We want our own AC servo motor in the web shop: a brushless motor with position feedback, for small machine builders who put one on a belt or screw axis. Plan on 10,000 a year at a factory cost of about 130 euros. It needs 3.1 Nm at standstill, 9.3 Nm peak and 6,000 rpm, with at least 2.5 Nm continuous at that speed, bolted to a 250 mm square plate in 40 °C air. Our drives run on up to 480 V three-phase and read sine/cosine feedback, 128 periods a turn, with an RS-485 channel and a 7 to 12 V supply. Insulation class F, IP41, no holding brake.

It has to drop into existing machines: IEC flange FF100, 85 mm square, pilot 80 j6, four M6 screws on a 100 mm circle, smooth 14 k6 shaft end reaching 30 mm out from the flange face, with an M5 hole in it. Pulleys pull 360 N sideways at the middle of the shaft end, and couplings push or pull up to 72 N along it. Keep everything within 215 mm behind the flange face and 90 mm above the shaft axis, and under 4.5 kg. Our power and signal cable sets have M23 x 1 threads, and both cables must be able to leave to either side without us stocking extra versions.

It ships by parcel, so the packed motor must survive a 1 m drop. Returns are mostly wrong cable exits and feedback killed by someone hammering a pulley on. We want to change a dead feedback unit without splitting the motor. We have turning, milling, grinding, presses, coil winding, welding and a paint line, plus regular suppliers for castings, forgings, mouldings, extrusions, sintered parts, springs, rubber, circuit boards and standard parts.

# The design

**What the machine asks of the motor**

A pulley pulling 360 N acts 28 mm ahead of the front bearing's centre, and the bearings are 95.5 mm apart. The front one carries 360 × 123.5 / 95.5 = 466 N, the rear one 106 N. A 480 V supply gives a link of 480 × √2 = 680 V, which sets the insulation distances.

**1. Torque without a gear**

A 1 Nm motor with a 3:1 gear would have to run at 18,000 rpm and would add backlash. I drive the shaft directly. The flange limits the diameter, so torque comes from length: the active stack is 58.8 mm long with a 50 mm bore. At 3.1 Nm the shear in the gap is 3.1 Nm / (2π × 25² × 58.8 mm³) = 13 kPa. A 40 mm stack would need 20 kPa, so 1.5 times the current and twice the heat in each metre of wire, and there is no fan.

**2. The stack is the frame**

The usual alternative is a stack inside an aluminium tube. The body is 84.4 mm across and only about 5 mm of steel lies behind the slots; a 4 mm tube would leave 1 mm. So the sheets themselves form the outside, welded between two 2.6 mm steel end plates and painted. This also saves a part and a shrink fit. The corners are recessed to a radius of 42.3 mm, which leaves 7.7 mm to the centres of the mounting screws, enough for an M6 head of 5 mm radius.

**3. Twelve wound teeth, eight poles**

A distributed winding has end turns that cross each other, needs more length and is slower to insert. One coil per tooth can be needle-wound in place. Eight poles at 6,000 rpm mean 400 Hz, hence 0.35 mm M270-35A sheets. Each tooth has 44 turns, four coils in series make a phase, and the phases meet in a star. That gives an estimated 310 V between lines at full speed, which leaves a margin on a 400 V supply.

Folded PPSU liners, PPS-GF40 formers and T-shaped wedges insulate the slots, with 3 mm of creepage to iron. A ring-shaped board joins the 24 coil ends. Three thermistors trip at 140 °C, below the 155 °C of class F.

**4. Rotor**

Sixteen surface magnets sit in two rows on a 42 mm core. With 3.2 mm magnets and a 0.3 mm glass band the rotor is 49 mm across, so the gap is 0.5 mm. Twelve teeth and eight poles cog 24 times a turn, every 15°; the rows are offset by half of that, 7.5°. Both core packs are identical, and turning one over gives the offset.

An 8.9 g magnet pulls outward with about 79 N at 6,000 rpm (0.0089 kg × 628² × 0.0225 m). The band then carries about 12 MPa.

**5. A shaft for belts, and against hammers**

The shaft is C45, ground between centres. At the 14 mm shoulder the pulley load bends it with 360 × 12.5 / 269 = 17 MPa, and peak torque adds 17 MPa of shear.

The front 6004 is fixed both ways between shoulders and retaining rings, so the rotor cannot slide back and press on the feedback unit. The rear 6002 floats under two wave washers that press with 127 N, which lets the shaft grow when hot. A hammer blow would still jolt the feedback unit through the shaft, so the M5 end thread lets customers draw a pulley on, and a label over the flange forbids hammering.

**6. Two shields, true to one bore**

After welding, the end plates are faced and bored to 79 mm, true to the stator bore. Each shield has a 2.4 mm spigot for that register, and a dowel clocks it. Four M4 x 85 screws run from notches in the flange through the stack into the rear shield, with 10.5 mm in the thread. Their heads lie below the mounting face.

**7. Feedback that comes out at the back**

One deep rear casting would put the bearing seat at the bottom of a pot and hide the board plugs. I split it into a shield and a housing. The bought 36 mm encoder sits on the shaft's rear stub. A spring-steel flexure keeps its body from turning, and slotted feet give ±3.9° for setting the commutation. The flexure measures 53 mm over its corners and passes the housing's 54 mm opening, so four cover screws give access. An M5 thread in the encoder's hub forces it off.

**8. Cable exits that turn**

Fixed sockets would need several versions, and loose leads get torn in parcels. Two bought M23 elbows swivel on a pad above the housing, held by about 2 Nm of friction. Their axes are 30 mm apart and the hoods 26.8 mm wide, so both can point to the same side. Turned sideways they stay within the flange's width, which keeps the carton small.

**9. Leads, earth and seals**

Three 0.75 mm² phase leads run from a keyed plug on the board through a service loop and up the swivel. The loop lets the housing come 70 mm off. The earth lead has its own screw in the rear shield, and a second earth screw sits outside. Bare joint faces bond the castings to the stack. O-rings seal the stack joints and the cover, and a flat gasket seals the housing. The shaft has only a dust washer, with room for an optional lip seal.

**Making**

- Shields, housing and cover: die-cast A380, painted. Ten thousand a year pays for the dies, and machining is kept to fits, joint faces, seal grooves, pad and holes. Walls need draft and even thickness.
- Stator and rotor sheets: one progressive die. The rotor sheets come out of the stator's bore, so they take no steel of their own.
- End plates: stamped DC01, drilled, then faced and bored on the stack.
- Formers: moulded. Wedges: cut from a profile. Liners and gasket: cut on steel-rule dies.
- Coils: needle-wound on the stack. Circuit board: etched FR4.
- Shaft: turned, keywayed and ground.
- Balance rings, flexure and bearing cover: stamped.
- Bought: bearings, magnets, band, encoder, elbows, plugs, thermistors, terminal pins, seals, springs and screws.

**Assembly**

1. Stack, weld, face and bore the stator. Fit formers and liners, wind, push in the wedges, fit thermistors and board, and impregnate.
2. Press balance rings and packs onto the shaft, bond the magnets, wind the band, balance, and press on the rear bearing.
3. Fit the front bearing and rotor to the front shield.
4. Bring the rotor into the stator in a jig that holds the shaft by its centres against the magnets' pull.
5. Add the rear shield and tighten the tie screws.
6. Fit the encoder on a shim chosen so that the flexure stands unbent.
7. On the bench, screw the elbows to the housing and thread their leads. Lay on the gasket, connect the earth lug and both board plugs, close the housing, plug in and set the encoder, then close the cover.

**Check against the brief**

- 3.1 Nm at standstill, 9.3 Nm peak: designed for, to be tested.
- 2.5 Nm at 6,000 rpm: estimated 2.8 Nm, with 63 W lost in copper and 38 W in iron; to be tested.
- Class F: the winding is estimated near 125 °C; to be tested.
- Supply and feedback: the encoder matches the drives with 128 periods, RS-485 and 7 to 12 V; full speed on 400 V and the insulation on 480 V are to be tested.
- 360 N and 72 N: met for shaft stress. Even tripled for notches, it is 3 × √(17² + 3 × 17²) = 102 MPa, against a fatigue limit of about 250 MPa for C45. With the 360 N and a coupling that pulls outward, which adds to the preload, the front bearing sees about 620 N, so (9,950 / 620)³ million turns is about 11,000 h at 6,000 rpm. The brief names no life, so the buyer has yet to say whether that is enough; more would need a larger front bearing.
- Flange: met, 85 mm square with an 80 mm pilot and four 7 mm holes on a 100 mm circle.
- Shaft end: open. It reaches 30 mm out and has the M5 hole, but the 14 mm diameter is 27.5 mm long and ends at a 20 mm shoulder, 2.5 mm ahead of the flange face. If any existing hub sits deeper, the shoulder must move back; that is a question for the buyer.
- 215 mm behind the flange: met, 192 mm with the signal elbow at its worst angle; the body alone is 170 mm.
- 90 mm above the axis: met, 81.5 mm.
- 4.5 kg: met on paper. The pieces add up to about 3.7 kg; to be weighed.
- IP41: to be tested. The open shaft end is the limit: the dust washer leaves (23.5 − 20) / 2 = 1.75 mm, so a 1 mm wire gets as far as the front bearing's inner ring. If that doesn't pass, the washer needs a smaller eye.
- Cables to either side: met. The power elbow cannot point straight back, because the signal elbow is in its way.
- Feedback change without splitting the motor: met. The two thermistor leads cross over one foot of the flexure and have to be held aside.
- Hammered pulleys: not shown. Blows measured at the encoder must be compared with the shock its maker allows; if they exceed it, a tougher encoder is needed.
- 1 m drop: to be tested in the carton.
- 130 euros: not costed; suppliers' prices have to be added up before release. The stack as frame, the die castings, the shared sheet die and the needle-wound coils serve it.

design.py (build123d, millimetres) builds the pieces and their assembly, and ends with product, the parts list, where each made piece names the folder of its shop programs. Its other words: bodies: what moves as one, the first standing still; joins: how the copies of a body hold; joints: a tree, each at 0 in the pose drawn; after: joints that move first; holds_by: the pair that keeps a setting, or hand, or load; flexible: thin and springy; cables: drawn only; order: each copy with the way it comes from, and how far; show: about six seconds of the product at work; stands: false if it is held, hung or bolted down; mounted: what a wall, door or bench holds; in_place: wound, tied or threaded where it sits; yearly: how many are made in a year; spec: the ratings, loads, sizes and flows of such a product; drives: what moves each axis; tools: tool points with their payload; tolerances: datums, sizes and fits that matter, by piece. Part 1 of 3:

FILE: design.py
"""AC servo motor, 85 mm frame: 12 teeth, 8 poles, 3.1 Nm at stall, 6000 rpm, sine/cosine encoder, two swivelling M23 elbows.

Pieces of the motor are drawn with z along the shaft toward the rear and y up; pieces of an elbow with z up and x along its barrel.
"""

import math

from build123d import *


# Stations along the shaft, from the flange face
STACK_AT, STACK = 23, 64
SHIELD_AT, SHIELD = STACK_AT + STACK, 17.6
END_PLATE = 2.6  # one at each end of the stack, faced after welding so that the stack is 64 within 0.05
TEETH_AT, TEETH_END, ACTIVE = STACK_AT + END_PLATE, SHIELD_AT - END_PLATE, STACK - 2 * END_PLATE
GASKET, GASKET_GAP = 1, 0.8  # free, and squeezed until the housing's ribs stand on the shield
HOUSING_AT = SHIELD_AT + SHIELD + GASKET_GAP
LENGTH = 170
HOUSING = LENGTH - HOUSING_AT

# Body outline: four lobes with the corners recessed for the mounting bolts
BODY, LOBE, RECESS = 84.4, 52.8, 29.1
LOBE_R, RECESS_R = 3.5, 6
TIE_X, TIE_Y = 37.7, 22.5
CORNERS = ((1, 1), (-1, 1), (-1, -1), (1, -1))
TIES = [(sx * TIE_X, sy * TIE_Y) for sx, sy in CORNERS]
STACK_PINS = [(sx * 22.8, sy * 37.9) for sx, sy in CORNERS]
DOWEL_AT, DOWEL, DOWEL_LENGTH, DOWEL_PLAY = STACK_PINS[2], 5, 12, 0.1
M2_5_CLEAR, M3_CLEAR, M4_CLEAR = 2.9, 3.4, 4.5
PITCH = {2.5: 0.45, 3: 0.5, 4: 0.7, 5: 0.8}

# Die castings
BODY_DRAFT, DRAFT, CORE_DRAFT = 0.6, 1, 1.5
STOCK, LEAD_IN = 0.5, 0.3  # on machined faces; chamfer of seats
REGISTER, SPIGOT, COIL_ROOM = 79, 2.4, 77.2  # each shield's spigot centres in an end plate, H7/g6; the cast room inside it clears the coil former
SPIGOT_D = REGISTER - 0.03
SEAL_BORE, SEAL_CORD, SEAL_SEAT, SEAL_GROOVE, SEAL_DEPTH = 78, 1, 79.2, 1.5, 0.8  # O-rings at the stack, stretched onto their grooves' inner walls
RIB = 2.4

# Front shield: IEC 60072 flange FF100, pilot 80 j6
FLANGE, FLANGE_R, FLANGE_THICK, FLANGE_WAIST = 85, 7, 12.3, 39
PILOT, PILOT_HIGH, PILOT_FLAT = 80, 2, 38.4
BOLT_CIRCLE, BOLT_HOLE, BOLT_CHAMFER = 100, 7, 0.5
NOTCH, NOTCH_DEEP, PARTING = 9.3, 12.5, 10
DISH_OUT, DISH_IN, DISH_DEEP = 66.6, 51, 1.2
GROOVE_OUT, GROOVE_IN, GROOVE_DEEP, GROOVE_LEAN = 46.4, 36.8, 6.6, 0.9
NOSE_BACK, NOSE_R = 0.5, 0.3  # the two rings inside the dish stand back from the pilot's face
LIP_SEAT, LIP_STEP = 30, 28.8  # takes the bearing's cover, and before it an optional shaft seal 20 x 30 x 5
BEARING_COVER, BEARING_COVER_AT, BEARING_COVER_EYE, BEARING_COVER_FIT = 0.5, 4.8, 23.5, 0.08
BOLT_CORE_R, BOLT_CORE_WIDE, BOLT_CORE_FLOOR = 6.2, 2, 7  # cores behind the flange's thick corners
FRONT_FLOOR, FRONT_HUB, FRONT_RIB_TOP, NOTCH_BOSS, NOTCH_BOSS_TOP = 2.6, 48.6, 8, 13, 10.5

# Bearings (bore, outside, width, outside of the inner ring) and their rings
FRONT_BEARING, FRONT_BEARING_AT = (20, 42, 12, 27), 7
REAR_BEARING, REAR_BEARING_AT = (15, 32, 9, 20.4), 104
BORE_RING, BORE_GROOVE, BORE_GROOVE_WIDE = 1.75, 44.5, 1.85  # DIN 472 42 x 1.75
SHAFT_RING, SHAFT_GROOVE, SHAFT_GROOVE_WIDE = 1.2, 19, 1.3  # DIN 471 20 x 1.2
WAVE_OUT, WAVE_IN, WAVE_THICK, WAVES, WAVE_ROOM, WAVE_FREE = 31.4, 25, 0.4, 2, 2, 2.6  # two nested, each pressed 1 flatter: 127 N at 920 MPa; 95 to 160 N over the room's 0.25 either way
WAVE_PRELOAD = 0.3  # it is drawn only so far into its seats

# Stator
SHEET = 0.35
SHEETS = round(ACTIVE / SHEET)
TEETH, BORE, TOOTH, SLOT_MOUTH = 12, 50, 6.5, 2.4
SLOT_IN, SLOT_OUT, SLOT_R, SLOT_FLOOR_R = 26.2, 37.1, 0.5, 32
FIRST_TOOTH = -30  # degrees; phases U, V, W begin on the three teeth under the power socket
TOOTH_ANGLES = [FIRST_TOOTH + 360 / TEETH * k for k in range(TEETH)]

# Insulation, class F, with 3 mm of creepage from the winding to iron and shields
LINER, LINER_PLAY, LINER_PROUD = 0.25, 0.02, 3
WEDGE, WEDGE_EDGE, WEDGE_PROUD = 0.8, 4.45, 6  # its cap reaches to WEDGE_EDGE from the middle of both teeth
FORMER_PLAY, FORMER_DRAFT, FORMER_OUT, FORMER_HIGH, LEDGE_HIGH, LEDGE = 0.1, 0.5, 76.3, 14.6, 13, 0.6
FORMER_FOOT = LINER_PROUD + FORMER_PLAY
CHEEK, CHEEK_WIDE, CHEEK_HIGH = 1, 10.7, 9.6  # neighbouring cheeks leave 2.66 for the winding needle, which is 1.8 wide
PEG, PEG_FIT, PEG_LONG, PEG_R, PEGS = 1.6, 0.06, 3, 37.3, 6
TERMINAL, TERMINAL_LONG, TERMINAL_DEEP, TERMINAL_FIT, WING, TERMINAL_X, TERMINAL_Y = 1, 10, 4, 0.01, 0.04, 26.5, 2.15

# Winding: 44 turns a tooth in five nested layers, which leave 2.1 between neighbouring coils
WIRE, ENAMELLED = 0.8, 0.81
ROW_PITCH, LAYER_PITCH, FIRST_ROW, FIRST_LAYER = 0.82, 0.705, 35.7, TOOTH / 2 + LINER_PLAY + LINER + 0.41
ROWS, TOP_ROWS, LEAD_R, LEAD_OFFSET = 10, 7, 1, 1
# How far each turn of the second to fifth layer, and of the way back to the cheek, is lifted where it crosses those below
LIFTS = ((0.8, 1, *[0.2] * 7), (0.7, 1.3, 0.7, *[0.4] * 4, 1, 1.2, 1.2), (1.9, 2.2, 1.4, 1.2, 1, 0.6, 0.7), (1.4, 1.7, 1.2, 1.4, 2.2, 2.4, 2.4), (3.7, 1.5))
LAST_ROW, LAST_LAYER = FIRST_ROW - (ROWS - 1) * ROW_PITCH, FIRST_LAYER + 4 * LAYER_PITCH
SENSOR_D, SENSOR_LONG, SENSOR_ANGLES = 2.5, 8, TOOTH_ANGLES[2::4]  # a bead on one coil head of each phase
SENSOR_R, SENSOR_AT = FIRST_ROW - ROW_PITCH / 2, TEETH_END + FORMER_FOOT + LAST_LAYER + 1.61

# Interconnection board and its two sockets
BOARD_OUT, BOARD_IN, BOARD, BOARD_AT = 73.6, 39, 1.6, TEETH_END + LEDGE_HIGH
BOARD_HOLE = TERMINAL + 0.4
HEADER_R, HEADER_ANGLE, HEADER_PITCH, HEADER_PIN = 31.3, TOOTH_ANGLES[1], 5.7, 1.1
HEADER, SENSOR_SOCKET, SOCKET_TALL, SOCKET_WALL, PLUG_IN, PLUG_OUT = (6.6, 18), (4.6, 7), 14, 0.8, 8, 7  # (radial, tangential); a plug lies so far in and out of its socket
LATCH_ROOT = PLUG_OUT - 1.5  # a plug's latch springs from its rear end
SENSOR_SOCKET_R, SENSOR_SOCKET_ANGLE, SOCKET_TAIL, SOCKET_TAIL_LONG = 32, FIRST_TOOTH - 180 / TEETH, (3.2, 5.6), 4

# Rotor
POLES, SKEW, PACKS = 8, 7.5, 2
CORE, CORE_BORE, PACK, PACK_SHEETS = 42, 18, ACTIVE / PACKS, SHEETS // PACKS
CORE_HOLE, CORE_HOLE_CIRCLE, KEY_WIDE, KEY_HIGH = 6.5, 28, 1, 0.7
KEYWAY, KEYWAY_FLOOR, TONGUE_PLAY = 3, 7.6, 0.1  # a tongue in each sheet's bore runs in the shaft's keyway
DIMPLE, DIMPLE_HIGH, DIMPLE_FIT, DIMPLE_R, DIMPLES = 2, 0.2, 0.02, 18, 4
MAGNET, MAGNET_EDGE, BOND = 3.2, 1.1, 0.03
BAND = 0.3
RING, RING_THICK = 40, 3
POCKETS, POCKET_WIDE, POCKET_ARC, POCKET_R = 4, 5, 50, (RING + CORE_BORE) / 4  # in each balance ring; the arc in degrees
RING_BORE = CORE_BORE - 0.03  # reamed under size, so that the aluminium stays tight on the hot shaft

# Shaft: end 14 k6 with centre hole DIN 332 DS M5
SHAFT_END, SHAFT_OUT, SHOULDER_AT, SHAFT_CHAMFER = 14, 30, -2.5, 0.5  # a hub on the shoulder runs 1 clear of the shield's inner rings
CENTRE_THREAD, CENTRE_MOUTH, CENTRE_BORE = 12.5, 8.1, 5.3
COLLAR, CORE_SEAT, NECK = 24, CORE_BORE + 0.04, 17.6  # the seat is ground with the journals
STUB, STUB_AT, STUB_END, STUB_THREAD = 7.98, 115, 136, 10
JOURNAL_FIT = 0.01  # k5 in the bearings and k6 at the end
RELIEF, RELIEF_DEEP = 1.5, 0.2  # at the shoulders

# Rear shield
WEB_AT, PLATEAU, PLATEAU_PLAY = 16, 1.8, 0.25
LAND_WIDE, LAND_FROM = 36, 32  # bare lands for the housing's ribs
HUB, HUB_HIGH, HUB_HOLE = 39, 30, 24
FOOT_SPAN, BOSS, EARTH_ANGLE, EARTH_R = 44, 8, 152, 29.5
WINDOW_R, WINDOW_WIDE, WINDOW_FROM, WINDOW_TO = 31.8, 9.2, SENSOR_SOCKET_ANGLE - 3, HEADER_ANGLE + 15
HOUSING_SCREWS = [(sx * 21.2, sy * 35.6) for sx, sy in CORNERS]

# Rear housing and cover
WALL, END_WALL, END_R = 2.85, 5.5, 1.5
PAD_WIDE, PAD_END, PAD_HIGH = 32, 163, FLANGE / 2
POWER_AT, SIGNAL_AT, CABLE_HOLE = 119.5, 149.5, 13
PAD_WALL, PAD_RIB, PAD_RIB_DEEP = 4, 6, 10
STOP_RIB, STOP_RIB_TO, STOP_RIB_PITCH, STOP_RIBS = 4, 35.5, 10, 4  # they bear the two lower screws' 6 kN on 53 mm2
EARTH_AT, EARTH_Y, EARTH_FACE, EARTH_SPOT = 145, 19, 41.6, 10
SEAT_D, SEAT_DEEP = 8.4, 7  # for the housing screws
COVER, COVER_R, COVER_THICK, COVER_CIRCLE, OPENING = 63, 16, 3, 66, 54  # the encoder passes the opening with its flexure
SUNK_HEAD = 2.24 * 3  # ISO 10642 M3
COVER_SEAL, COVER_SEAL_SEAT, COVER_CORD, CORD_GROOVE, CORD_DEPTH = 56, 56.8, 1.5, 2, 1.15  # the ring is stretched onto its groove's inner wall

# Encoder and its flexure
FLEXURE, FLEXURE_STEP, FLEXURE_R, FLEXURE_WIDE, FLEXURE_LEG = 0.3, 6, 1.2, 14, 17
FLEXURE_EYE, FLEXURE_HEAD, FLEXURE_TIP, FLEXURE_SLOT = 16, 33, 26, 3
SPACER = 1  # holds the flexure's ring off the encoder, so that it gives both ways along the shaft
FLEXURE_AT = SHIELD_AT + HUB_HIGH
ENCODER_AT = FLEXURE_AT + FLEXURE_STEP + FLEXURE + SPACER
ENCODER, ENCODER_LONG, ENCODER_HUB, ENCODER_SCREWS, HUB_FLOOR = 36, 23, 12, 26, 4
SHIM = 0.5  # on the shaft's end; chosen from 0.1 to 1 in steps of 0.1, so that the flexure stands unbent
FORCING_THREAD = 5  # in the hub's floor; a screw in it lifts the encoder off and serves as its handle
SOCKET_Y, SOCKET_WIDE, SOCKET_DEEP, SOCKET_HIGH, SOCKET_PITCH = -11, 13, 4.4, 5, 1.25

# M23 elbow connectors (thread M23 x 1)
BASE, BASE_HOLES, BASE_SEAT, BASE_NECK, BASE_HIGH = 25.4, 19.8, 4, 21.6, 10.2
ELBOW, ELBOW_FOOT, ELBOW_TOP, BARREL_HIGH = 26.8, 10.3, 39, 24
HOOD_END, THREAD_FROM, THREAD_TO, BARREL_END = 24.9, 27.8, 35.8, 41
THREAD, NOSE, MOUTH = 23, 21.6, 19
SEAM_TOP, SEAM_FRONT, SEAM = 32.3, 5.3, 0.2
RIDGE, RIDGE_WIDE, BASE_RIDGES = 0.12, 0.4, 9.6  # the dies' parting lines along both sides of the hood and up the base's sides
HOOD_SEAL, HOOD_SEAL_ROOM, HOOD_SEAL_WIDE, HOOD_SEAL_BACK, BOSS_TOP = 0.6, 0.48, 21, -2.8, 13.3  # in a rebate of the hood, all round the wire chamber
SLEEVE, SLEEVE_HIGH, SLEEVE_WAVES, SLEEVE_SQUEEZE = 0.5, 3, 8, 0.04  # 170 N a wave, about 2 Nm of friction
HOOD_SCREW_X, HOOD_SCREW_Y, HOOD_SEAT, FLUTE = -4.6, 9.9, 36.2, 6
SWIVEL, SWIVEL_NECK, INSERT, INSERT_FROM, INSERT_TO = 18.4, 15.2, 17, 16, 30
PIN_LONG, BUSH_LONG, BUSH_WALL = 21.5, 4.5, 0.6
# x, width, underside, top, upper and lower corner radius of the hood
HOOD_BACK = [(0, ELBOW, ELBOW_FOOT, ELBOW_TOP, 1.5, 0.6), (7, 26.8, 10.3, 38.6, 1.8, 1.2), (13.5, 26.4, 10.3, 38, 2.6, 4)]
HOOD_NOSE = [(13.5, 26.4, 8.4, 38, 2.6, 6.4), (17, 26, 7.8, 37.5, 3.3, 7.8), (20.5, 25.4, 8.2, 37, 4.2, 9.2), (23.2, 24.8, 9.7, 36.6, 5, 10.4), (HOOD_END, 23.8, 11.9, 35.9, 5.6, 11)]

# Labels: blank films, their print is left off
FILM, ROUND_LABEL, ROUND_LABEL_AT, HOT_LABEL, HOT_LABEL_AT = 0.1, 20.5, 16.3, 23.5, (4.4, 59.7)

UP = (Align.CENTER, Align.CENTER, Align.MIN)
DOWN = (Align.CENTER, Align.CENTER, Align.MAX)


def polar(r, angle):
    return r * math.cos(math.radians(angle)), r * math.sin(math.radians(angle))


def turned(point, angle):
    """A point (x, y, ...) turned about the z axis."""
    c, s = polar(1, angle)
    return (point[0] * c - point[1] * s, point[0] * s + point[1] * c, *point[2:])


def lean(depth, angle):
    return depth * math.tan(math.radians(angle))


def rounded(corners, plane=Plane.XY):
    """A sketch through corners (x, y) or (x, y, radius)."""
    with BuildSketch() as sketch:
        with BuildLine():
            Polyline(*[c[:2] for c in corners], close=True)
        make_face()
        for radius in sorted({c[2] for c in corners if len(c) > 2}):
            spots = [c[:2] for c in corners if c[2:] == (radius,)]
            fillet([v for v in sketch.vertices() if any(math.dist((v.X, v.Y), p) < 1e-5 for p in spots)], radius)
    face = sketch.sketch.face()
    return plane * (face if face.normal_at().Z > 0 else -face)


def section(corners):
    """Half a section (r, z) or (r, z, radius), to revolve about z."""
    return rounded(corners, Plane.XZ)


def body_corners(inset=0):
    """The lobed outline of the body, or a line that runs `inset` inside it."""
    slope = math.atan2(RECESS - LOBE / 2, BODY / 2 - RECESS)
    lobe = LOBE / 2 - inset * (1 - math.sin(slope)) / math.cos(slope)
    recess = RECESS - inset / (math.cos(slope) + math.sin(slope))
    tip = max(LOBE_R - inset, 2)
    quarter = [(BODY / 2 - inset, lobe, tip), (recess, recess, RECESS_R + inset), (lobe, BODY / 2 - inset, tip)]
    return [turned(corner, 90 * k) for k in range(4) for corner in quarter]


def core_pin(d, depth, align, draft=CORE_DRAFT):
    """A drafted pin of the die, d across at its root, pointing up or down."""
    tip = d / 2 - lean(depth, draft)
    return Cone(*((d / 2, tip) if align == UP else (tip, d / 2)), depth, align=align, mode=Mode.SUBTRACT)


def roots(part, floor, top, reach=FLANGE):
    """The edges that lie on a floor or rise from it to less than `top`, within `reach` of the axis."""
    return [e for e in part.edges() if abs(e.bounding_box().min.Z - floor) < 0.01 and e.bounding_box().max.Z < top and math.hypot(e.center().X, e.center().Y) < reach]


def drill_depth(thread, depth):
    """How deep the tap drill runs at full diameter for a thread of that depth."""
    return depth + 1.6 * PITCH[thread]


def tapped_hole(thread, depth):
    """A blind thread that runs down from z = 0, with its tap drill's point."""
    r, full = (thread - PITCH[thread]) / 2, drill_depth(thread, depth)
    with BuildPart() as hole:
        revolve(section([(0, 0), (thread / 2, 0), (thread / 2, -depth), (r, -depth), (r, -full), (0, -full - lean(r, 31))]), Axis.Z)
    return hole.part


def downward(point, z):
    return Pos(*point, z)


def upward(point, z):
    return Pos(*point, z) * Rot(180, 0, 0)


# Castings

TIE_ANGLES = [math.degrees(math.atan2(y, x)) for x, y in TIES]
BOLTS = [polar(BOLT_CIRCLE / 2, 45 + 90 * k) for k in range(4)]
FEET = [(FOOT_SPAN / 2, 0), (-FOOT_SPAN / 2, 0)]
EARTH_BOSS = polar(EARTH_R, EARTH_ANGLE)
COVER_SCREWS = [polar(COVER_CIRCLE / 2, 90 * k) for k in range(4)]
BASE_SCREWS = [(sx * BASE_HOLES / 2, sy * BASE_HOLES / 2) for sx in (1, -1) for sy in (1, -1)]
TIE_THREAD, HOUSING_THREAD, FOOT_THREAD, BASE_THREAD, COVER_THREAD = 12.2, 8.9, 6.6, 6.9, 5.9  # depths, all blind
EARTH_THREAD, OUTER_EARTH_THREAD = 7.6, 6.1  # likewise
DOWEL_DEEP, DOWEL_DRILL = DOWEL_LENGTH / 2 + 0.3, DOWEL - 0.2


def dowel_hole():
    """A reamed hole that runs down from z = 0, with its drill's point."""
    r, full = DOWEL_DRILL / 2, DOWEL_DEEP + 0.6
    with BuildPart() as hole:
        revolve(section([(0, 0), (DOWEL / 2, 0), (DOWEL / 2, -DOWEL_DEEP), (r, -DOWEL_DEEP), (r, -full), (0, -full - lean(r, 31))]), Axis.Z)
    return hole.part


def notches():
    """The four notches for the tie screws' heads, open to the sides."""
    with BuildPart() as cores:
        with BuildSketch(Plane.XY.offset(-PILOT_HIGH)):
            with Locations(*[(x + math.copysign(NOTCH / 2, x), y) for x, y in TIES]):
                SlotOverall(2 * NOTCH + 0.1, NOTCH + 0.1)
        extrude(amount=PILOT_HIGH + NOTCH_DEEP, taper=CORE_DRAFT)
    return cores.part


def spigot_ring(face, way):
    """The half section of a shield's spigot as cast, rising from the joint face's stock."""
    inner, outer, root, end = COIL_ROOM / 2, REGISTER / 2 + STOCK, face + way * STOCK, face + way * SPIGOT
    return section([(0, root), (outer + 0.1, root), (outer, end), (inner, end), (0, end)])


def front_shield_casting():
    """The front shield as it leaves the die; it parts near the back of the flange."""
    top, end = STACK_AT + STOCK, STACK_AT + SPIGOT
    hub, seat, dish = FRONT_HUB / 2, FRONT_BEARING[1] / 2 - STOCK, DISH_DEEP - PILOT_HIGH
    floor, nose = GROOVE_DEEP - PILOT_HIGH, NOSE_BACK - PILOT_HIGH
    with BuildPart() as room:
        fall = lean(end - FRONT_FLOOR, CORE_DRAFT)
        revolve(section([(0, end), (0, STACK_AT), (hub, STACK_AT), (hub + lean(STACK_AT - FRONT_FLOOR, CORE_DRAFT), FRONT_FLOOR), (COIL_ROOM / 2 - fall, FRONT_FLOOR), (COIL_ROOM / 2, end)]), Axis.Z)
        with BuildSketch(Plane.XY.offset(FRONT_FLOOR - 1)):  # ribs from the hub to the wall
            for angle in [*TIE_ANGLES, *(a + 90 for a in TIE_ANGLES)]:
                with Locations(polar((FRONT_HUB + COIL_ROOM) / 4, angle)):
                    Rectangle((COIL_ROOM - FRONT_HUB) / 2 + 4, RIB + 0.4, rotation=angle)
        extrude(amount=FRONT_RIB_TOP - FRONT_FLOOR + 1, taper=CORE_DRAFT, mode=Mode.SUBTRACT)
        with Locations(*[(*tie, FRONT_FLOOR - 1) for tie in TIES]):  # wall round the notches
            Cone(NOTCH_BOSS / 2 + 0.3, NOTCH_BOSS / 2, NOTCH_BOSS_TOP - FRONT_FLOOR + 1, align=UP, mode=Mode.SUBTRACT)
        fillet(roots(room, FRONT_FLOOR, top - 1), 1)
    with BuildPart() as casting:
        with BuildSketch(Plane.XY.offset(PARTING), mode=Mode.PRIVATE) as flange:
            RectangleRounded(FLANGE, FLANGE, FLANGE_R)
        extrude(flange.sketch, PARTING + STOCK, dir=(0, 0, -1), taper=DRAFT)
        extrude(flange.sketch, FLANGE_THICK - PARTING, taper=DRAFT)
        waist, rise = FLANGE_WAIST / 2, FLANGE_THICK - PARTING + 1
        extrude(section([(-waist, PARTING), (waist, PARTING), (waist + rise * 0.7, PARTING + rise), (-waist - rise * 0.7, PARTING + rise)]), FLANGE, both=True, mode=Mode.SUBTRACT)
        extrude(rounded(body_corners(-0.1), Plane.XY.offset(PARTING)), top - PARTING, taper=DRAFT)
        with Locations((0, 0, -STOCK)):
            Cone(PILOT / 2 + STOCK - 0.1, PILOT / 2 + STOCK, PILOT_HIGH - STOCK, align=DOWN)
        revolve(spigot_ring(STACK_AT, 1), Axis.Z)
        add(room.part, mode=Mode.SUBTRACT)
        # Dish, two rings and the groove between them in the pilot's face
        revolve(section([(0, -PILOT_HIGH), (0, nose), (GROOVE_IN / 2, nose, NOSE_R), (GROOVE_IN / 2 + GROOVE_LEAN, floor, 0.8), (GROOVE_OUT / 2 - GROOVE_LEAN, floor, 0.8), (GROOVE_OUT / 2, nose, NOSE_R),
                         (DISH_IN / 2, nose, NOSE_R), (DISH_IN / 2 + 0.5, dish, 0.8), (DISH_OUT / 2 - 0.3, dish, 0.8), (DISH_OUT / 2, -PILOT_HIGH)]), Axis.Z, mode=Mode.SUBTRACT)
        # Cored seats of bearing and shaft seal
        lip, shoulder = LIP_STEP / 2 - STOCK, FRONT_BEARING_AT + STOCK
        revolve(section([(0, nose), (lip + 0.25, nose), (lip, shoulder), (seat - 0.3, shoulder, 0.8), (seat + 0.15, STACK_AT), (0, STACK_AT)]), Axis.Z, mode=Mode.SUBTRACT)
        # Flats on the pilot and notches for the tie screws
        for angle in TIE_ANGLES:
            relief = rounded([(PILOT_FLAT - 0.2, -PILOT_HIGH - 0.1), (PILOT_FLAT + 0.1, 0.2), (PILOT, 0.2), (PILOT, -PILOT_HIGH - 0.1)], Plane.XZ.rotated((0, 0, angle)))
            with BuildPart(mode=Mode.SUBTRACT):
                extrude(relief, PILOT / 4, both=True)
                with Locations((0, 0, 0.2)):
                    Cone(PILOT / 2 + 1, PILOT / 2 + 0.05, PILOT_HIGH + 0.3, align=DOWN, mode=Mode.INTERSECT)
        add(notches(), mode=Mode.SUBTRACT)
        # Cored leads of the holes; the lobes are cored against porosity
        with Locations(*[(*bolt, -STOCK) for bolt in BOLTS]):
            core_pin(BOLT_HOLE - 0.6, FLANGE_THICK + STOCK, UP)
        with Locations(*[(*tie, top) for tie in TIES]):
            core_pin(M4_CLEAR - 0.6, top - NOTCH_DEEP, DOWN)
        with Locations(*[(*pin, top) for pin in STACK_PINS]):
            core_pin(DOWEL - 0.3, top - FRONT_FLOOR - 1, DOWN)
        with BuildSketch(Plane.XY.offset(FLANGE_THICK)):
            with BuildLine(mode=Mode.PRIVATE) as arc:
                CenterArc((0, 0), BOLT_CORE_R, 147, 66)
            with PolarLocations(BOLT_CIRCLE / 2, 4, 45):
                SlotArc(arc.edge(), BOLT_CORE_WIDE)
        extrude(amount=FLANGE_THICK - BOLT_CORE_FLOOR, dir=(0, 0, -1), taper=CORE_DRAFT, mode=Mode.SUBTRACT)
    return casting.part


def seal_groove(z):
    """The groove of a stack O-ring, from z upward."""
    inner, outer = SEAL_SEAT / 2, SEAL_SEAT / 2 + SEAL_GROOVE
    return section([(inner, z), (outer, z), (outer, z + SEAL_DEPTH), (inner, z + SEAL_DEPTH)])


def joint_cut(face, way):
    """What is turned off a shield to leave its joint face and its spigot."""
    spigot, end = SPIGOT_D / 2, face + way * SPIGOT
    return section([(FLANGE, face), (spigot, face), (spigot, end - way * LEAD_IN), (spigot - LEAD_IN - 0.1, end + way * 0.1), (FLANGE, end + way * 0.1)])


def make_front_shield():
    seat, lip, step, nose = FRONT_BEARING[1] / 2, LIP_SEAT / 2, LIP_STEP / 2, NOSE_BACK - PILOT_HIGH
    groove, ledge = FRONT_BEARING_AT + FRONT_BEARING[2], BEARING_COVER_AT + BEARING_COVER
    casting = front_shield_casting()
    with BuildPart() as shield:
        add(casting)
        # Flange face and pilot
        revolve(section([(PILOT / 2 - LEAD_IN - 0.1, -PILOT_HIGH - 0.1), (PILOT / 2, LEAD_IN - PILOT_HIGH), (PILOT / 2, 0), (FLANGE, 0), (FLANGE, -PILOT_HIGH - 0.1)]), Axis.Z, mode=Mode.SUBTRACT)
        revolve(joint_cut(STACK_AT, 1), Axis.Z, mode=Mode.SUBTRACT)
        # Seal seat, bearing seat H7 and its ring groove
        revolve(section([(0, nose), (lip + LEAD_IN, nose), (lip, nose + LEAD_IN), (lip, ledge), (step, ledge), (step, FRONT_BEARING_AT), (seat, FRONT_BEARING_AT), (seat, groove), (BORE_GROOVE / 2, groove),
                         (BORE_GROOVE / 2, groove + BORE_GROOVE_WIDE), (seat, groove + BORE_GROOVE_WIDE), (seat, STACK_AT - STOCK), (seat + STOCK, STACK_AT), (0, STACK_AT)]), Axis.Z, mode=Mode.SUBTRACT)
        revolve(seal_groove(STACK_AT - SEAL_DEPTH), Axis.Z, mode=Mode.SUBTRACT)
        with Locations(*[upward(bolt, 0) for bolt in BOLTS]):
            CounterSinkHole(BOLT_HOLE / 2, BOLT_HOLE / 2 + BOLT_CHAMFER, FLANGE_THICK + 1, 90)
        with Locations(*[downward(tie, STACK_AT) for tie in TIES]):
            Cylinder(M4_CLEAR / 2, STACK_AT - NOTCH_DEEP, align=DOWN, mode=Mode.SUBTRACT)
        with Locations(downward(DOWEL_AT, STACK_AT)):
            add(dowel_hole(), mode=Mode.SUBTRACT)
    return shield.part


def rear_shield_casting():
    """The rear shield as it leaves the die, z = 0 at the stack; it parts at the gasket's face."""
    front, plateau = -STOCK, SHIELD + PLATEAU
    seat, floor = REAR_BEARING[1] / 2 - STOCK, REAR_BEARING_AT - SHIELD_AT + REAR_BEARING[2] + WAVE_ROOM - STOCK
    fall = lean(WEB_AT + SPIGOT, CORE_DRAFT)
    with BuildPart() as casting:
        extrude(rounded(body_corners(-0.1), Plane.XY.offset(SHIELD)), SHIELD + STOCK, dir=(0, 0, -1), taper=DRAFT)
        extrude(rounded(body_corners(WALL + PLATEAU_PLAY), Plane.XY.offset(SHIELD)), PLATEAU, taper=10)  # pilot of the housing
        revolve(spigot_ring(0, -1), Axis.Z)
        # Bearing hub, with the bosses for the encoder's feet and the earth lug tied to it
        revolve(section([(0, plateau), (HUB / 2 + 0.2, plateau), (HUB / 2 - 0.3, HUB_HIGH, 1.5), (0, HUB_HIGH)]), Axis.Z)
        with Locations(*[(*spot, plateau) for spot in (*FEET, EARTH_BOSS)]):
            Cone(BOSS / 2 + 0.3, BOSS / 2, HUB_HIGH - plateau, align=UP)
        with BuildSketch(Plane.XY.offset(plateau)):
            with Locations(polar((HUB / 2 - 2 + EARTH_R) / 2, EARTH_ANGLE)):
                Rectangle(EARTH_R - HUB / 2 + 2, RIB, rotation=EARTH_ANGLE)
        extrude(amount=HUB_HIGH - plateau - 3, taper=CORE_DRAFT)
        fillet(roots(casting, plateau, HUB_HIGH - 2.5, EARTH_R + BOSS - 2), 0.8)
        with BuildSketch(Plane.XY.offset(SHIELD + GASKET_GAP)):  # lands that set the gasket's squeeze and earth the housing
            with GridLocations(0, 2 * LAND_FROM + 12, 1, 2):
                RectangleRounded(LAND_WIDE, 12, 1.5)
        extrude(amount=PLATEAU, taper=-10, mode=Mode.SUBTRACT)
        # Rooms for the coil ends and the bearing
        revolve(section([(0, -SPIGOT), (COIL_ROOM / 2, -SPIGOT), (COIL_ROOM / 2 - fall, WEB_AT, 1.5), (seat + 0.2, WEB_AT), (seat - 0.35, floor, 0.8), (HUB_HOLE / 2, floor), (HUB_HOLE / 2 + 0.2, HUB_HIGH), (0, HUB_HIGH)]), Axis.Z, mode=Mode.SUBTRACT)
        with BuildSketch(Plane.XY.offset(plateau)):  # window for the board's two sockets
            with BuildLine(mode=Mode.PRIVATE) as arc:
                CenterArc((0, 0), WINDOW_R, WINDOW_FROM, WINDOW_TO - WINDOW_FROM)
            SlotArc(arc.edge(), WINDOW_WIDE)
        extrude(amount=plateau - WEB_AT + 0.5, dir=(0, 0, -1), taper=3, mode=Mode.SUBTRACT)
        # Cored leads of the holes
        with Locations(*[(*tie, front) for tie in TIES]):
            core_pin(3.1, TIE_THREAD, UP, DRAFT)
        with Locations(*[(*pin, front) for pin in STACK_PINS]):
            core_pin(DOWEL - 0.4, DOWEL_DEEP, UP)
        with Locations(*[(*screw, plateau) for screw in HOUSING_SCREWS], (*EARTH_BOSS, HUB_HIGH)):
            core_pin(3.1, 8, DOWN)
        with Locations(*[(*foot, HUB_HIGH) for foot in FEET]):
            core_pin(2.3, FOOT_THREAD, DOWN)
    return casting.part


def make_rear_shield():
    seat, plateau = REAR_BEARING[1] / 2, SHIELD + PLATEAU
    floor = REAR_BEARING_AT - SHIELD_AT + REAR_BEARING[2] + WAVE_ROOM
    casting = rear_shield_casting()
    holes = [(tapped_hole(4, TIE_THREAD), [upward(tie, 0) for tie in TIES]),
             (tapped_hole(4, HOUSING_THREAD), [downward(screw, plateau) for screw in HOUSING_SCREWS]),
             (tapped_hole(3, FOOT_THREAD), [downward(foot, HUB_HIGH) for foot in FEET]),
             (tapped_hole(4, EARTH_THREAD), [downward(EARTH_BOSS, HUB_HIGH)]),
             (dowel_hole(), [upward(DOWEL_AT, 0)])]
    with BuildPart() as shield:
        add(casting)
        # Joint face, spigot and the seat H7 in which the bearing floats
        revolve(joint_cut(0, -1), Axis.Z, mode=Mode.SUBTRACT)
        revolve(section([(0, WEB_AT), (seat + STOCK, WEB_AT), (seat, WEB_AT + STOCK), (seat, floor), (0, floor)]), Axis.Z, mode=Mode.SUBTRACT)
        revolve(seal_groove(0), Axis.Z, mode=Mode.SUBTRACT)
        for hole, places in holes:
            with Locations(*places):
                add(hole, mode=Mode.SUBTRACT)
    return shield.part


def on_pad(x, station):
    """A place on the connector pad of the housing, z up."""
    return Pos(x, PAD_HIGH, station - HOUSING_AT) * Rot(-90, 0, 0)


def cover_outline(play=0, z=0):
    """A rounded square that stands on a corner, so that it clears the housing's screws."""
    return rounded([(*polar((COVER + 2 * play) / math.sqrt(2), 90 * k), COVER_R + play) for k in range(4)], Plane.XY.offset(z))


def housing_casting():
    """The rear housing as it leaves the die, z = 0 at the gasket; it parts at its open end."""
    front, floor, recess = -STOCK, HOUSING - END_WALL, HOUSING - COVER_THICK
    pad = PAD_END - HOUSING_AT
    with BuildPart() as room:
        extrude(rounded(body_corners(WALL), Plane.XY.offset(front)), floor - front, taper=DRAFT)
        # Thicker wall under the pad, with two ribs for the connectors' screws; these and four ribs below stand on the shield's lands
        inner, outer, wall, rib = (BASE_HOLES - PAD_RIB) / 2, (BASE_HOLES + PAD_RIB) / 2, PAD_HIGH - PAD_WALL, PAD_HIGH - PAD_RIB_DEEP + 0.5
        half = [(inner, wall, 1.5), (inner, rib, 2), (outer, rib, 2), (outer, FLANGE / 2 + 2)]
        extrude(rounded([*half, *[(-c[0], *c[1:]) for c in reversed(half)]], Plane.XY.offset(front)), HOUSING, taper=-BODY_DRAFT, mode=Mode.SUBTRACT)
        with BuildSketch(Plane.XY.offset(front)):
            with Locations((0, -STOP_RIB_TO - 4)), GridLocations(STOP_RIB_PITCH, 0, STOP_RIBS, 1):
                RectangleRounded(STOP_RIB, 8, 1)
        extrude(amount=HOUSING, taper=-DRAFT, mode=Mode.SUBTRACT)
        nose = EARTH_FACE - OUTER_EARTH_THREAD - 3.4  # rib in which the earth screw's hole ends
        rib = [(BODY, EARTH_Y - 3.3), (nose, EARTH_Y - 3.3, 3), (nose, EARTH_Y + 1.3, 3), (nose + 6, EARTH_Y + 6.5), (BODY, EARTH_Y + 6.5)]
        extrude(rounded(rib, Plane.XY.offset(EARTH_AT - HOUSING_AT - 6)), HOUSING / 2, taper=-BODY_DRAFT, mode=Mode.SUBTRACT)
        with Locations(*[(*screw, HOUSING) for screw in HOUSING_SCREWS]):  # bosses
            Cone(SEAT_D / 2 + 1.8, SEAT_D / 2 + 2.1, SEAT_DEEP + 3, align=DOWN, mode=Mode.SUBTRACT)
        with BuildSketch(Plane.XY.offset(recess - COVER_THREAD - 3)):  # bosses of the cover's screws, tied to the wall
            with PolarLocations(COVER_CIRCLE / 2 + 5, 4):
                SlotCenterToCenter(10, 6.2)
        extrude(amount=COVER_THREAD + 3, taper=-CORE_DRAFT, mode=Mode.SUBTRACT)
        fillet(room.edges().group_by(Axis.Z)[-1], 0.5)
    with BuildPart() as casting:
        extrude(rounded(body_corners(), Plane.XY.offset(front)), HOUSING - front, taper=BODY_DRAFT)
        fillet(casting.faces().sort_by(Axis.Z)[-1].edges(), END_R)
        with BuildSketch(Plane.XY.offset(front)):  # connector pad
            with Locations((0, PAD_HIGH - 0.5)):
                Rectangle(PAD_WIDE + 0.6, 3)
        extrude(amount=pad - front, taper=BODY_DRAFT)
        add(room.part, mode=Mode.SUBTRACT)
        # Recess and opening for the cover, seats for the housing screws
        extrude(cover_outline(0.5, recess), COVER_THICK, taper=-3, mode=Mode.SUBTRACT)
        fillet(casting.faces().filter_by(Plane.XY).filter_by_position(Axis.Z, recess - 0.01, recess + 0.01).edges(), 0.5)
        with Locations((0, 0, recess)):
            Cone(OPENING / 2, OPENING / 2 + 0.2, recess - floor + 1, align=DOWN, mode=Mode.SUBTRACT)
        with Locations(*[(*screw, HOUSING) for screw in HOUSING_SCREWS]):
            core_pin(SEAT_D + 0.4, SEAT_DEEP, DOWN)
            core_pin(M4_CLEAR + 0.6, SEAT_DEEP + 3, DOWN)
    return casting.part


def make_rear_housing():
    casting = housing_casting()
    base_hole, cover_hole, earth_hole = tapped_hole(3, BASE_THREAD), tapped_hole(3, COVER_THREAD), tapped_hole(4, OUTER_EARTH_THREAD)
    with BuildPart() as housing:
        add(casting)
        Box(2 * BODY, 2 * BODY, 1, align=DOWN, mode=Mode.SUBTRACT)  # gasket face
        with Locations(on_pad(0, HOUSING_AT)):
            Box(BODY, 2 * LENGTH, 2, align=UP, mode=Mode.SUBTRACT)
        for station in (POWER_AT, SIGNAL_AT):
            with Locations(on_pad(0, station)):
                CounterSinkHole(CABLE_HOLE / 2, CABLE_HOLE / 2 + STOCK, PAD_RIB_DEEP + 1, 90)
            with Locations(*[on_pad(x, station + along) for x, along in BASE_SCREWS]):
                add(base_hole, mode=Mode.SUBTRACT)
        with Locations(*[downward(screw, HOUSING - COVER_THICK) for screw in COVER_SCREWS]):
            add(cover_hole, mode=Mode.SUBTRACT)
        with Locations(Pos(EARTH_FACE, EARTH_Y, EARTH_AT - HOUSING_AT) * Rot(0, 90, 0)):  # bare seat and M4 thread of the earth screw
            Cylinder(EARTH_SPOT / 2, 2, align=UP, mode=Mode.SUBTRACT)
            add(earth_hole, mode=Mode.SUBTRACT)
    return housing.part


def make_rear_cover():
    """z = 0 on the housing's recess; a spigot centres it, and its face takes an O-ring."""
    inner, outer, spigot = COVER_SEAL_SEAT / 2, COVER_SEAL_SEAT / 2 + CORD_GROOVE, OPENING / 2 - 0.2
    with BuildPart() as cover:
        extrude(cover_outline(), COVER_THICK, taper=DRAFT)
        fillet(cover.edges().group_by(Axis.Z)[-1], 0.8)
        revolve(section([(0, 0), (0, -2), (spigot - 0.4, -2), (spigot, 0)]), Axis.Z)
        revolve(section([(0, 0.8), (spigot - 2.4, 0.8, 0.8), (spigot - 2, -2), (0, -2)]), Axis.Z, mode=Mode.SUBTRACT)
        revolve(section([(inner - 0.05, 0), (inner + 0.05, CORD_DEPTH), (outer - 0.05, CORD_DEPTH), (outer + 0.05, 0)]), Axis.Z, mode=Mode.SUBTRACT)
        with Locations(*[(*screw, COVER_THICK) for screw in COVER_SCREWS]):
            CounterSinkHole(M3_CLEAR / 2, SUNK_HEAD / 2, COVER_THICK, 90)
    return cover.part


def make_bearing_cover():
    """A bright washer on the floor of the seal seat; it keeps dirt off the front bearing."""
    return make_ring(LIP_SEAT + BEARING_COVER_FIT, BEARING_COVER_EYE, BEARING_COVER)


def make_housing_gasket():
    with BuildPart() as gasket:
        extrude(rounded(body_corners(0.05)), GASKET)
        extrude(rounded(body_corners(WALL + PLATEAU_PLAY - 0.05)), GASKET, mode=Mode.SUBTRACT)
    return gasket.part


# Stator


PEG_SPOTS = [polar(PEG_R, 360 / PEGS * k) for k in range(PEGS)]
START_PINS = [turned((TERMINAL_X, -TERMINAL_Y), angle) for angle in TOOTH_ANGLES]
FINISH_PINS = [turned((TERMINAL_X, TERMINAL_Y), angle) for angle in TOOTH_ANGLES]
HEADER_WAYS = [(0, k * HEADER_PITCH) for k in (-1, 0, 1)]
PHASE_PINS = [turned((HEADER_R, y), HEADER_ANGLE) for _, y in HEADER_WAYS]


def mirrored(corners):
    """Corners mirrored in the x axis, in the order in which an outline comes back through them."""
    return [(c[0], -c[1], *c[2:]) for c in reversed(corners)]


def slot_corners(play=0):
    """The wall of the slot about the x axis, from one tooth tip round to the next, or a line that runs `play` inside it."""
    half, inner, outer, flank = 180 / TEETH, SLOT_IN + play, SLOT_OUT - play, TOOTH / 2 + play
    tip, root = lean(inner, half) - SLOT_MOUTH / 2 / math.cos(math.radians(half)), math.sqrt(outer**2 - flank**2)
    side = [turned(corner, -half) for corner in ((inner, tip), (inner, flank, SLOT_R), (root, flank, SLOT_R))]
    return [*side, (outer**2 / side[-1][0], 0, SLOT_FLOOR_R), *mirrored(side)]


def slot_punch():
    """A slot with its mouth, which runs out into the bore."""
    return [(BORE / 2 - 1.5, -SLOT_MOUTH / 2), *slot_corners(), (BORE / 2 - 1.5, SLOT_MOUTH / 2)]


def stack_outline(bore):
    """What the sheets and the end plates share: the body's outline with the holes for tie screws and pins."""
    outline = rounded(body_corners())
    with BuildSketch() as sketch:
        add(outline)
        Circle(bore / 2, mode=Mode.SUBTRACT)
        with Locations(*TIES):
            Circle(M4_CLEAR / 2, mode=Mode.SUBTRACT)
        with Locations(*STACK_PINS):
            Circle((DOWEL + DOWEL_PLAY) / 2, mode=Mode.SUBTRACT)
    return sketch.sketch


def make_stator_lamination():
    """The stack's second half is laid half a turn round, which cancels the strip's taper."""
    outline, slot = stack_outline(BORE), rounded(slot_punch())
    with BuildPart() as sheet:
        with BuildSketch():
            add(outline)
            with PolarLocations(0, TEETH, 180 / TEETH):
                add(slot, mode=Mode.SUBTRACT)
            with Locations(*PEG_SPOTS):
                Circle(PEG / 2, mode=Mode.SUBTRACT)
        extrude(amount=SHEET)
    return sheet.part


def make_end_plate():
    """z = 0 on the last sheet. Its register and its face are cut true to the stator's bore; the bare face earths the stack."""
    outline = stack_outline(REGISTER)
    with BuildPart() as plate:
        extrude(outline, END_PLATE, dir=(0, 0, 1))
        with Locations((0, 0, END_PLATE)):
            Cone(REGISTER / 2 - LEAD_IN, REGISTER / 2 + LEAD_IN, 2 * LEAD_IN, align=DOWN, mode=Mode.SUBTRACT)
    return plate.part


def make_slot_liner():
    """Folded film that lines a slot and stands proud of both ends of the teeth."""
    wall = slot_corners(LINER_PLAY)
    with BuildPart() as liner:
        with BuildSketch(Plane.XY.offset(-LINER_PROUD)):
            with BuildLine():
                FilletPolyline(*[c[:2] for c in wall], radius=[c[2] for c in wall[1:-1]])
                offset(amount=LINER, side=Side.LEFT)
            make_face()
        extrude(amount=ACTIVE + 2 * LINER_PROUD)
    return liner.part


def wedge_corners():
    """A T about the x axis: its cap overlaps both ends of the liner, and its web parts the two phases in the slot."""
    half, under = 180 / TEETH, SLOT_IN + LINER + 2 * LINER_PLAY
    c, s = polar(1, half)
    side = [turned((under, WEDGE_EDGE), -half), turned((under + WEDGE, WEDGE_EDGE), -half), ((under + WEDGE - s * WEDGE / 2) / c, -WEDGE / 2), (SLOT_OUT - LINER - FORMER_PLAY, -WEDGE / 2)]
    return [(under / c, 0), *side, *mirrored(side)]


def make_slot_wedge():
    """Pushed in after winding, it shuts the slot."""
    with BuildPart() as wedge:
        extrude(rounded(wedge_corners(), Plane.XY.offset(-WEDGE_PROUD)), ACTIVE + 2 * WEDGE_PROUD)
    return wedge.part


SADDLE_CORE = (32.2, 6.4, 4.2, 5)  # middle, length, width and depth of the pocket under a saddle


def former_tooth():
    """A foot on the tooth's end between the liners, a saddle for the end turns, and a cheek with the holes for two terminals."""
    inner, saddle, wall = BORE / 2 + FORMER_PLAY, TOOTH / 2 + LINER, SLOT_OUT + 0.4
    cheek = [(inner, -CHEEK_WIDE / 2), (inner + CHEEK, -CHEEK_WIDE / 2)]
    foot = [*cheek, (inner + CHEEK, FORMER_PLAY - TOOTH / 2), (wall, FORMER_PLAY - TOOTH / 2)]
    post = [*cheek, (inner + CHEEK, -saddle), (LAST_ROW - ENAMELLED / 2 - 0.02, -saddle)]
    middle, long, wide, deep = SADDLE_CORE
    with BuildPart() as tooth:
        extrude(rounded([*foot, *mirrored(foot)], Plane.XY.offset(FORMER_FOOT)), FORMER_FOOT, dir=(0, 0, -1), taper=FORMER_DRAFT)
        extrude(rounded([*post, *mirrored(post)], Plane.XY.offset(FORMER_FOOT)), CHEEK_HIGH - FORMER_FOOT, taper=FORMER_DRAFT)
        with BuildSketch(Plane.YZ.offset(inner + 2 * CHEEK)):
            with Locations((0, FORMER_FOOT)):
                Circle(saddle - 0.02)
                Rectangle(2 * saddle, saddle, align=(Align.CENTER, Align.MAX), mode=Mode.SUBTRACT)
        extrude(amount=wall - inner - 2 * CHEEK)
        with BuildSketch(), Locations((middle, 0)):
            RectangleRounded(long, wide, 1)
        extrude(amount=deep, taper=3, mode=Mode.SUBTRACT)
        with Locations((TERMINAL_X, 0, CHEEK_HIGH)), GridLocations(0, 2 * TERMINAL_Y, 1, 2):
            Cylinder((TERMINAL - TERMINAL_FIT) / 2, TERMINAL_DEEP, align=DOWN, mode=Mode.SUBTRACT)
    return tooth.part


def make_coil_former():
    """One ring for each end of the stack: its wall stands on the yoke behind the liners, and six pegs are pressed into the sheets."""
    tooth, outer, behind, over = former_tooth(), FORMER_OUT / 2, SLOT_OUT + FORMER_PLAY + 0.03, SLOT_OUT - LINER
    low, high, peg = lean(FORMER_FOOT, FORMER_DRAFT), FORMER_HIGH - FORMER_FOOT, (PEG + PEG_FIT) / 2
    with BuildPart() as stud:
        revolve(section([(0, 0), (peg, 0), (peg, 0.5 - PEG_LONG), (peg - LEAD_IN, -PEG_LONG), (0, -PEG_LONG)]), Axis.Z)
    with BuildPart() as former:
        revolve(section([(behind + low, 0), (outer - low / 2, 0), (outer, FORMER_FOOT), (outer - lean(high, CORE_DRAFT), FORMER_HIGH), (over + lean(high, FORMER_DRAFT), FORMER_HIGH), (over, FORMER_FOOT), (behind, FORMER_FOOT)]), Axis.Z)
        with PolarLocations(0, TEETH):
            add(tooth)
        with Locations(*PEG_SPOTS):
            add(stud.part)
        with BuildSketch(Plane.XY.offset(FORMER_FOOT + 1)), PolarLocations(over - LEDGE, PEGS):  # ledges for the board
            Rectangle(2 * LEDGE, 2, align=(Align.MIN, Align.CENTER))
        extrude(amount=LEDGE_HIGH - FORMER_FOOT - 1, taper=FORMER_DRAFT)
    return former.part


def make_terminal():
    """A pointed pin in the rear former; a coil's end is hooked round it and soldered, and the board slides over it."""
    with BuildPart() as pin:
        Cylinder(TERMINAL / 2, TERMINAL_LONG, align=UP)
        chamfer(pin.edges().filter_by(GeomType.CIRCLE), LEAD_IN)
        with BuildSketch(Plane.XY.offset(TERMINAL_DEEP / 4)), PolarLocations(0, 2, angular_range=180):  # a star knurl, whose four wings cut into the hole's wall
            Rectangle(TERMINAL + 2 * WING, 4 * WING)
        extrude(amount=TERMINAL_DEEP / 2)
    return pin.part

def winding():
    """(x, y, lift) of each pass beside the tooth, in the order of winding. The fourth layer is finished last, so that both leads lie at the cheek."""
    def layer(n, rows, lifts):
        return [(FIRST_ROW - (row + n % 2 / 2) * ROW_PITCH, FIRST_LAYER + n * LAYER_PITCH, lift) for row, lift in zip(rows, lifts)]

    return [*layer(0, reversed(range(ROWS)), [0] * ROWS), *layer(1, range(ROWS - 1), LIFTS[0]), *layer(2, reversed(range(ROWS)), LIFTS[1]), *layer(3, range(TOP_ROWS), LIFTS[2]),
            *layer(4, reversed(range(TOP_ROWS)), LIFTS[3]), *layer(3, range(TOP_ROWS, ROWS - 1), LIFTS[4])]


def bent(corners, radius):
    """Runs of two points (straight) or three (arc) through corners, bent round each."""
    spots = [Vector(corner) for corner in corners]
    runs, here = [], spots[0]
    for before, spot, after in zip(spots, spots[1:], spots[2:]):
        a, b = (spot - before).normalized(), (after - spot).normalized()
        half = a.get_angle(b) / 2
        start, end = spot - a * lean(radius, half), spot + b * lean(radius, half)
        runs += [[here, start], [start, spot + (b - a).normalized() * radius * (1 / math.cos(math.radians(half)) - 1), end]]
        here = end
    return [[tuple(v) for v in run] for run in (*runs, [here, spots[-1]])]


def coil_path():
    """The wire from terminal to terminal, as runs of two points (straight) or three (arc); z = 0 at the teeth's front.
    The turns cross over to the next row or layer at the front end."""
    rear, level, hook = ACTIVE + FORMER_FOOT, ACTIVE + CHEEK_HIGH + ENAMELLED / 2 + 0.02, (TERMINAL + ENAMELLED) / 2 + 0.005

    def lead(corners, side):
        x, y = corners[-1][0] - TERMINAL_X, corners[-1][1] - side * TERMINAL_Y
        touch = math.degrees(math.atan2(y, x) - side * math.acos(hook / math.hypot(x, y)))
        wrap = [(TERMINAL_X + u, side * TERMINAL_Y + v, level) for u, v in (polar(hook, touch - side * angle) for angle in (0, 90, 180))]
        return [*bent([*corners, (*corners[-1][:2], level), wrap[0]], LEAD_R), wrap]

    def end_turn(a, b, z, way):
        return [(*a, z), ((a[0] + b[0]) / 2, (a[1] + b[1]) / 2, z + way * math.dist(a, b) / 2), (*b, z)]

    (x, y, _), *passes = winding()
    here, runs = (x, -y), []
    for k, (x, y, lift) in enumerate(passes):
        front = -FORMER_FOOT - lift
        if k:
            runs += [[runs[-1][-1], (*runs[-1][-1][:2], rear)], end_turn((here[0], -here[1]), here, rear, 1), [(*here, rear), (*here, front)]]
        else:
            runs = [run[::-1] for run in reversed(lead([(*here, front), (*here, rear), (here[0] - LEAD_OFFSET, here[1], rear + LEAD_OFFSET)], -1))]
        runs.append(end_turn(here, (x, y), front, -1))
        here = (x, -y)
    return [*runs, *lead([(x, y, front)], 1)]


def make_coil():
    """44 turns of enamelled wire on one tooth."""
    runs = coil_path()
    with BuildPart() as coil:
        with BuildLine() as wire:
            for run in runs:
                Line(*run) if len(run) == 2 else ThreePointArc(*run)
        path = wire.wire()
        with BuildSketch(Plane(path @ 0, z_dir=path % 0)):
            Circle(ENAMELLED / 2)
        sweep(path=path)
    return coil.part


def make_interconnection_board():
    """It joins the coils to three phases and a star point, and carries the thermistors' socket in a cut-out, clear of all copper."""
    with BuildPart() as board:
        with BuildSketch():
            Circle(BOARD_OUT / 2)
            Circle(BOARD_IN / 2, mode=Mode.SUBTRACT)
            with Locations(polar(SENSOR_SOCKET_R, SENSOR_SOCKET_ANGLE)):
                RectangleRounded(*SOCKET_TAIL, 1, rotation=SENSOR_SOCKET_ANGLE, mode=Mode.SUBTRACT)
            with Locations(*START_PINS, *FINISH_PINS, *PHASE_PINS):
                Circle(BOARD_HOLE / 2, mode=Mode.SUBTRACT)
        extrude(amount=BOARD)
    return board.part


def make_thermistor():
    with BuildPart() as bead:
        Cylinder(SENSOR_D / 2, SENSOR_LONG, rotation=(90, 0, 0))
        fillet(bead.edges().filter_by(GeomType.CIRCLE), SENSOR_D / 4)
    return bead.part


def keyed(size, inset):
    """The outline of a plug or of the room for it: one corner is cut off, so that it goes in one way only."""
    x, y = size[0] / 2 - inset, size[1] / 2 - inset
    return [(-x, -y), (x, -y), (x, y - 1.2), (x - 1.2, y), (-x, y)]


def socket_shell(size):
    """A shroud with a keyed mouth, its lead-in and the catch for the plug's latch; z = 0 on the board."""
    with BuildPart() as shell:
        Box(*size, SOCKET_TALL, align=UP)
        extrude(rounded(keyed(size, SOCKET_WALL), Plane.XY.offset(SOCKET_TALL)), -PLUG_IN, mode=Mode.SUBTRACT)
        chamfer(shell.faces().sort_by(Axis.Z)[-1].inner_wires()[0].edges(), LEAD_IN)
        extrude(section([(size[0] / 2, SOCKET_TALL - 3), (size[0] / 2 + 0.8, SOCKET_TALL - 3), (size[0] / 2, SOCKET_TALL - 1)]), 1.5, both=True)
    return shell.part


def make_power_socket():
    shell = socket_shell(HEADER)
    with BuildPart() as socket:
        add(shell)
        with Locations(*HEADER_WAYS):
            Cylinder(HEADER_PIN / 2, BOARD + 0.8, align=DOWN)
    return socket.part


def make_sensor_socket():
    """It ends the thermistors' two leads; its tail goes through the board."""
    shell = socket_shell(SENSOR_SOCKET)
    with BuildPart() as socket:
        add(shell)
        with BuildSketch():
            RectangleRounded(SOCKET_TAIL[0] + 0.04, SOCKET_TAIL[1] + 0.04, 1.02)
        extrude(amount=-SOCKET_TAIL_LONG)
    return socket.part


def make_plug(size):
    """A keyed crimp plug with a latch; z = 0 at its socket's mouth."""
    x = size[0] / 2
    with BuildPart() as plug:
        extrude(rounded(keyed(size, SOCKET_WALL)), -PLUG_IN)
        Box(*size, PLUG_OUT, align=UP)
        extrude(section([(x, LATCH_ROOT), (x + 0.9, LATCH_ROOT), (x + 0.9, -3.05), (x + 0.3, -3.05), (x + 0.9, -4.5), (x + 1.6, -4.5), (x + 1.6, PLUG_OUT), (x, PLUG_OUT)]), 1.5, both=True)
    return plug.part


# Rotor

COLLAR_FROM, COLLAR_TO = FRONT_BEARING_AT + FRONT_BEARING[2], TEETH_AT - RING_THICK
SEAT_END = TEETH_END + RING_THICK + 1
# Diameter, start and width of the circlip's groove and of the reliefs at three shoulders
SHAFT_GROOVES = [(SHAFT_GROOVE, FRONT_BEARING_AT - SHAFT_GROOVE_WIDE, SHAFT_GROOVE_WIDE), (FRONT_BEARING[0] - 2 * RELIEF_DEEP, COLLAR_FROM - RELIEF, RELIEF),
                 (CORE_BORE - 2 * RELIEF_DEEP, COLLAR_TO, RELIEF - 0.4), (REAR_BEARING[0] - 2 * RELIEF_DEEP, REAR_BEARING_AT, RELIEF)]


def shaft_front():
    """(r, z) from the drive end to the collar."""
    end, journal = (SHAFT_END + JOURNAL_FIT) / 2, (FRONT_BEARING[0] + JOURNAL_FIT) / 2
    return [(end - SHAFT_CHAMFER, -SHAFT_OUT), (end, SHAFT_CHAMFER - SHAFT_OUT), (end, SHOULDER_AT, 0.8), (journal - SHAFT_CHAMFER, SHOULDER_AT), (journal, SHOULDER_AT + SHAFT_CHAMFER),
            (journal, COLLAR_FROM), (COLLAR / 2, COLLAR_FROM)]


def shaft_rear():
    """(r, z) from the encoder's end to the collar."""
    stub, journal, seat = STUB / 2, (REAR_BEARING[0] + JOURNAL_FIT) / 2, CORE_SEAT / 2
    return [(stub - LEAD_IN, STUB_END), (stub, STUB_END - LEAD_IN), (stub, STUB_AT, 0.8), (journal - SHAFT_CHAMFER, STUB_AT), (journal, STUB_AT - SHAFT_CHAMFER), (journal, REAR_BEARING_AT),
            (NECK / 2, REAR_BEARING_AT), (NECK / 2, SEAT_END + 1), (seat, SEAT_END), (seat, COLLAR_TO), (COLLAR / 2, COLLAR_TO)]


def make_shaft():
    centre, stub = tapped_hole(5, CENTRE_THREAD + 1.5), tapped_hole(4, STUB_THREAD)
    with BuildPart() as shaft:
        revolve(section([(0, -SHAFT_OUT), *shaft_front(), *reversed(shaft_rear()), (0, STUB_END)]), Axis.Z)
        for d, low, wide in SHAFT_GROOVES:
            revolve(section([(d / 2, low), (COLLAR, low), (COLLAR, low + wide), (d / 2, low + wide)]), Axis.Z, mode=Mode.SUBTRACT)
        with BuildSketch(Plane.YZ.offset(KEYWAY_FLOOR)):  # keyway, open at the rear bearing's shoulder
            with Locations((0, (TEETH_AT + REAR_BEARING_AT) / 2)):
                SlotCenterToCenter(REAR_BEARING_AT - TEETH_AT, KEYWAY, rotation=90)
        extrude(amount=COLLAR, mode=Mode.SUBTRACT)
        with Locations(upward((0, 0), -SHAFT_OUT)):
            add(centre, mode=Mode.SUBTRACT)
            CounterSinkHole(CENTRE_BORE / 2, CENTRE_MOUTH / 2, 4, 60)
        with Locations((0, 0, STUB_END)):
            add(stub, mode=Mode.SUBTRACT)
            CounterSinkHole(2, 2.6, 2, 60)
    return shaft.part


POLE_ANGLES = [SKEW / 2 + 360 / POLES * k for k in range(POLES)]  # from the tongue; the second pack is turned over, which gives the skew
DIMPLE_SPOTS = [polar(DIMPLE_R, angle + 180 / POLES) for angle in POLE_ANGLES[:: POLES // DIMPLES]]


def rotor_outline():
    """Small keys on its rim space the magnets, the holes save mass, and a tongue in the bore clocks it."""
    with BuildSketch() as outline:
        Circle(CORE / 2)
        with PolarLocations(CORE / 2, POLES, POLE_ANGLES[0] + 180 / POLES):
            RectangleRounded(2 * KEY_HIGH, KEY_WIDE, 0.25)
        Circle(CORE_BORE / 2, mode=Mode.SUBTRACT)
        with Locations((KEYWAY_FLOOR + 2 * TONGUE_PLAY, 0)):
            RectangleRounded(2, KEYWAY - TONGUE_PLAY, 0.25, align=(Align.MIN, Align.CENTER))
        with PolarLocations(CORE_HOLE_CIRCLE / 2, POLES, POLE_ANGLES[0]):
            Circle(CORE_HOLE / 2, mode=Mode.SUBTRACT)
    return outline.sketch


def make_rotor_lamination():
    """Its dimples lock into the next sheet as the die stacks the pack."""
    outline = rotor_outline()
    with BuildPart() as sheet:
        extrude(outline, SHEET, dir=(0, 0, 1))
        with Locations(*[(*spot, SHEET) for spot in DIMPLE_SPOTS]):
            Cylinder((DIMPLE + DIMPLE_FIT) / 2, DIMPLE_HIGH, align=UP)
        with Locations(*DIMPLE_SPOTS):
            Cylinder(DIMPLE / 2, DIMPLE_HIGH, align=UP, mode=Mode.SUBTRACT)
    return sheet.part


def make_pack_end():
    """The first sheet of a pack: its dimples are punched right through, which parts it from the pack before."""
    outline = rotor_outline()
    with BuildPart() as sheet:
        extrude(outline, SHEET, dir=(0, 0, 1))
        with Locations(*DIMPLE_SPOTS):
            Hole(DIMPLE / 2)
    return sheet.part


def make_magnet():
    """Its back is arched more than its seat, for a sinusoidal field."""
    seat = CORE / 2 + BOND
    half = 180 / POLES - math.degrees((KEY_WIDE / 2 + 0.05) / seat)
    with BuildPart() as magnet:
        with BuildSketch():
            with BuildLine():
                inner = ThreePointArc(polar(seat, -half), (seat, 0), polar(seat, half))
                outer = ThreePointArc(polar(seat + MAGNET_EDGE, -half), (CORE / 2 + MAGNET, 0), polar(seat + MAGNET_EDGE, half))
                Line(inner @ 0, outer @ 0)
                Line(inner @ 1, outer @ 1)
            make_face()
        extrude(amount=PACK)
    return magnet.part


def make_magnet_band():
    """Its ends are trimmed to a lead-in for the stator's bore."""
    inner, outer, ramp = CORE / 2 + MAGNET, CORE / 2 + MAGNET + BAND, 1
    with BuildPart() as band:
        revolve(section([(inner, 0), (inner + 0.1, 0), (outer, ramp), (outer, ACTIVE - ramp), (inner + 0.1, ACTIVE), (inner, ACTIVE)]), Axis.Z)
    return band.part


def make_ring(outside, bore, high):
    """Washers and other plain rings."""
    with BuildPart() as ring:
        Cylinder(outside / 2, high, align=UP)
        Hole(bore / 2)
    return ring.part
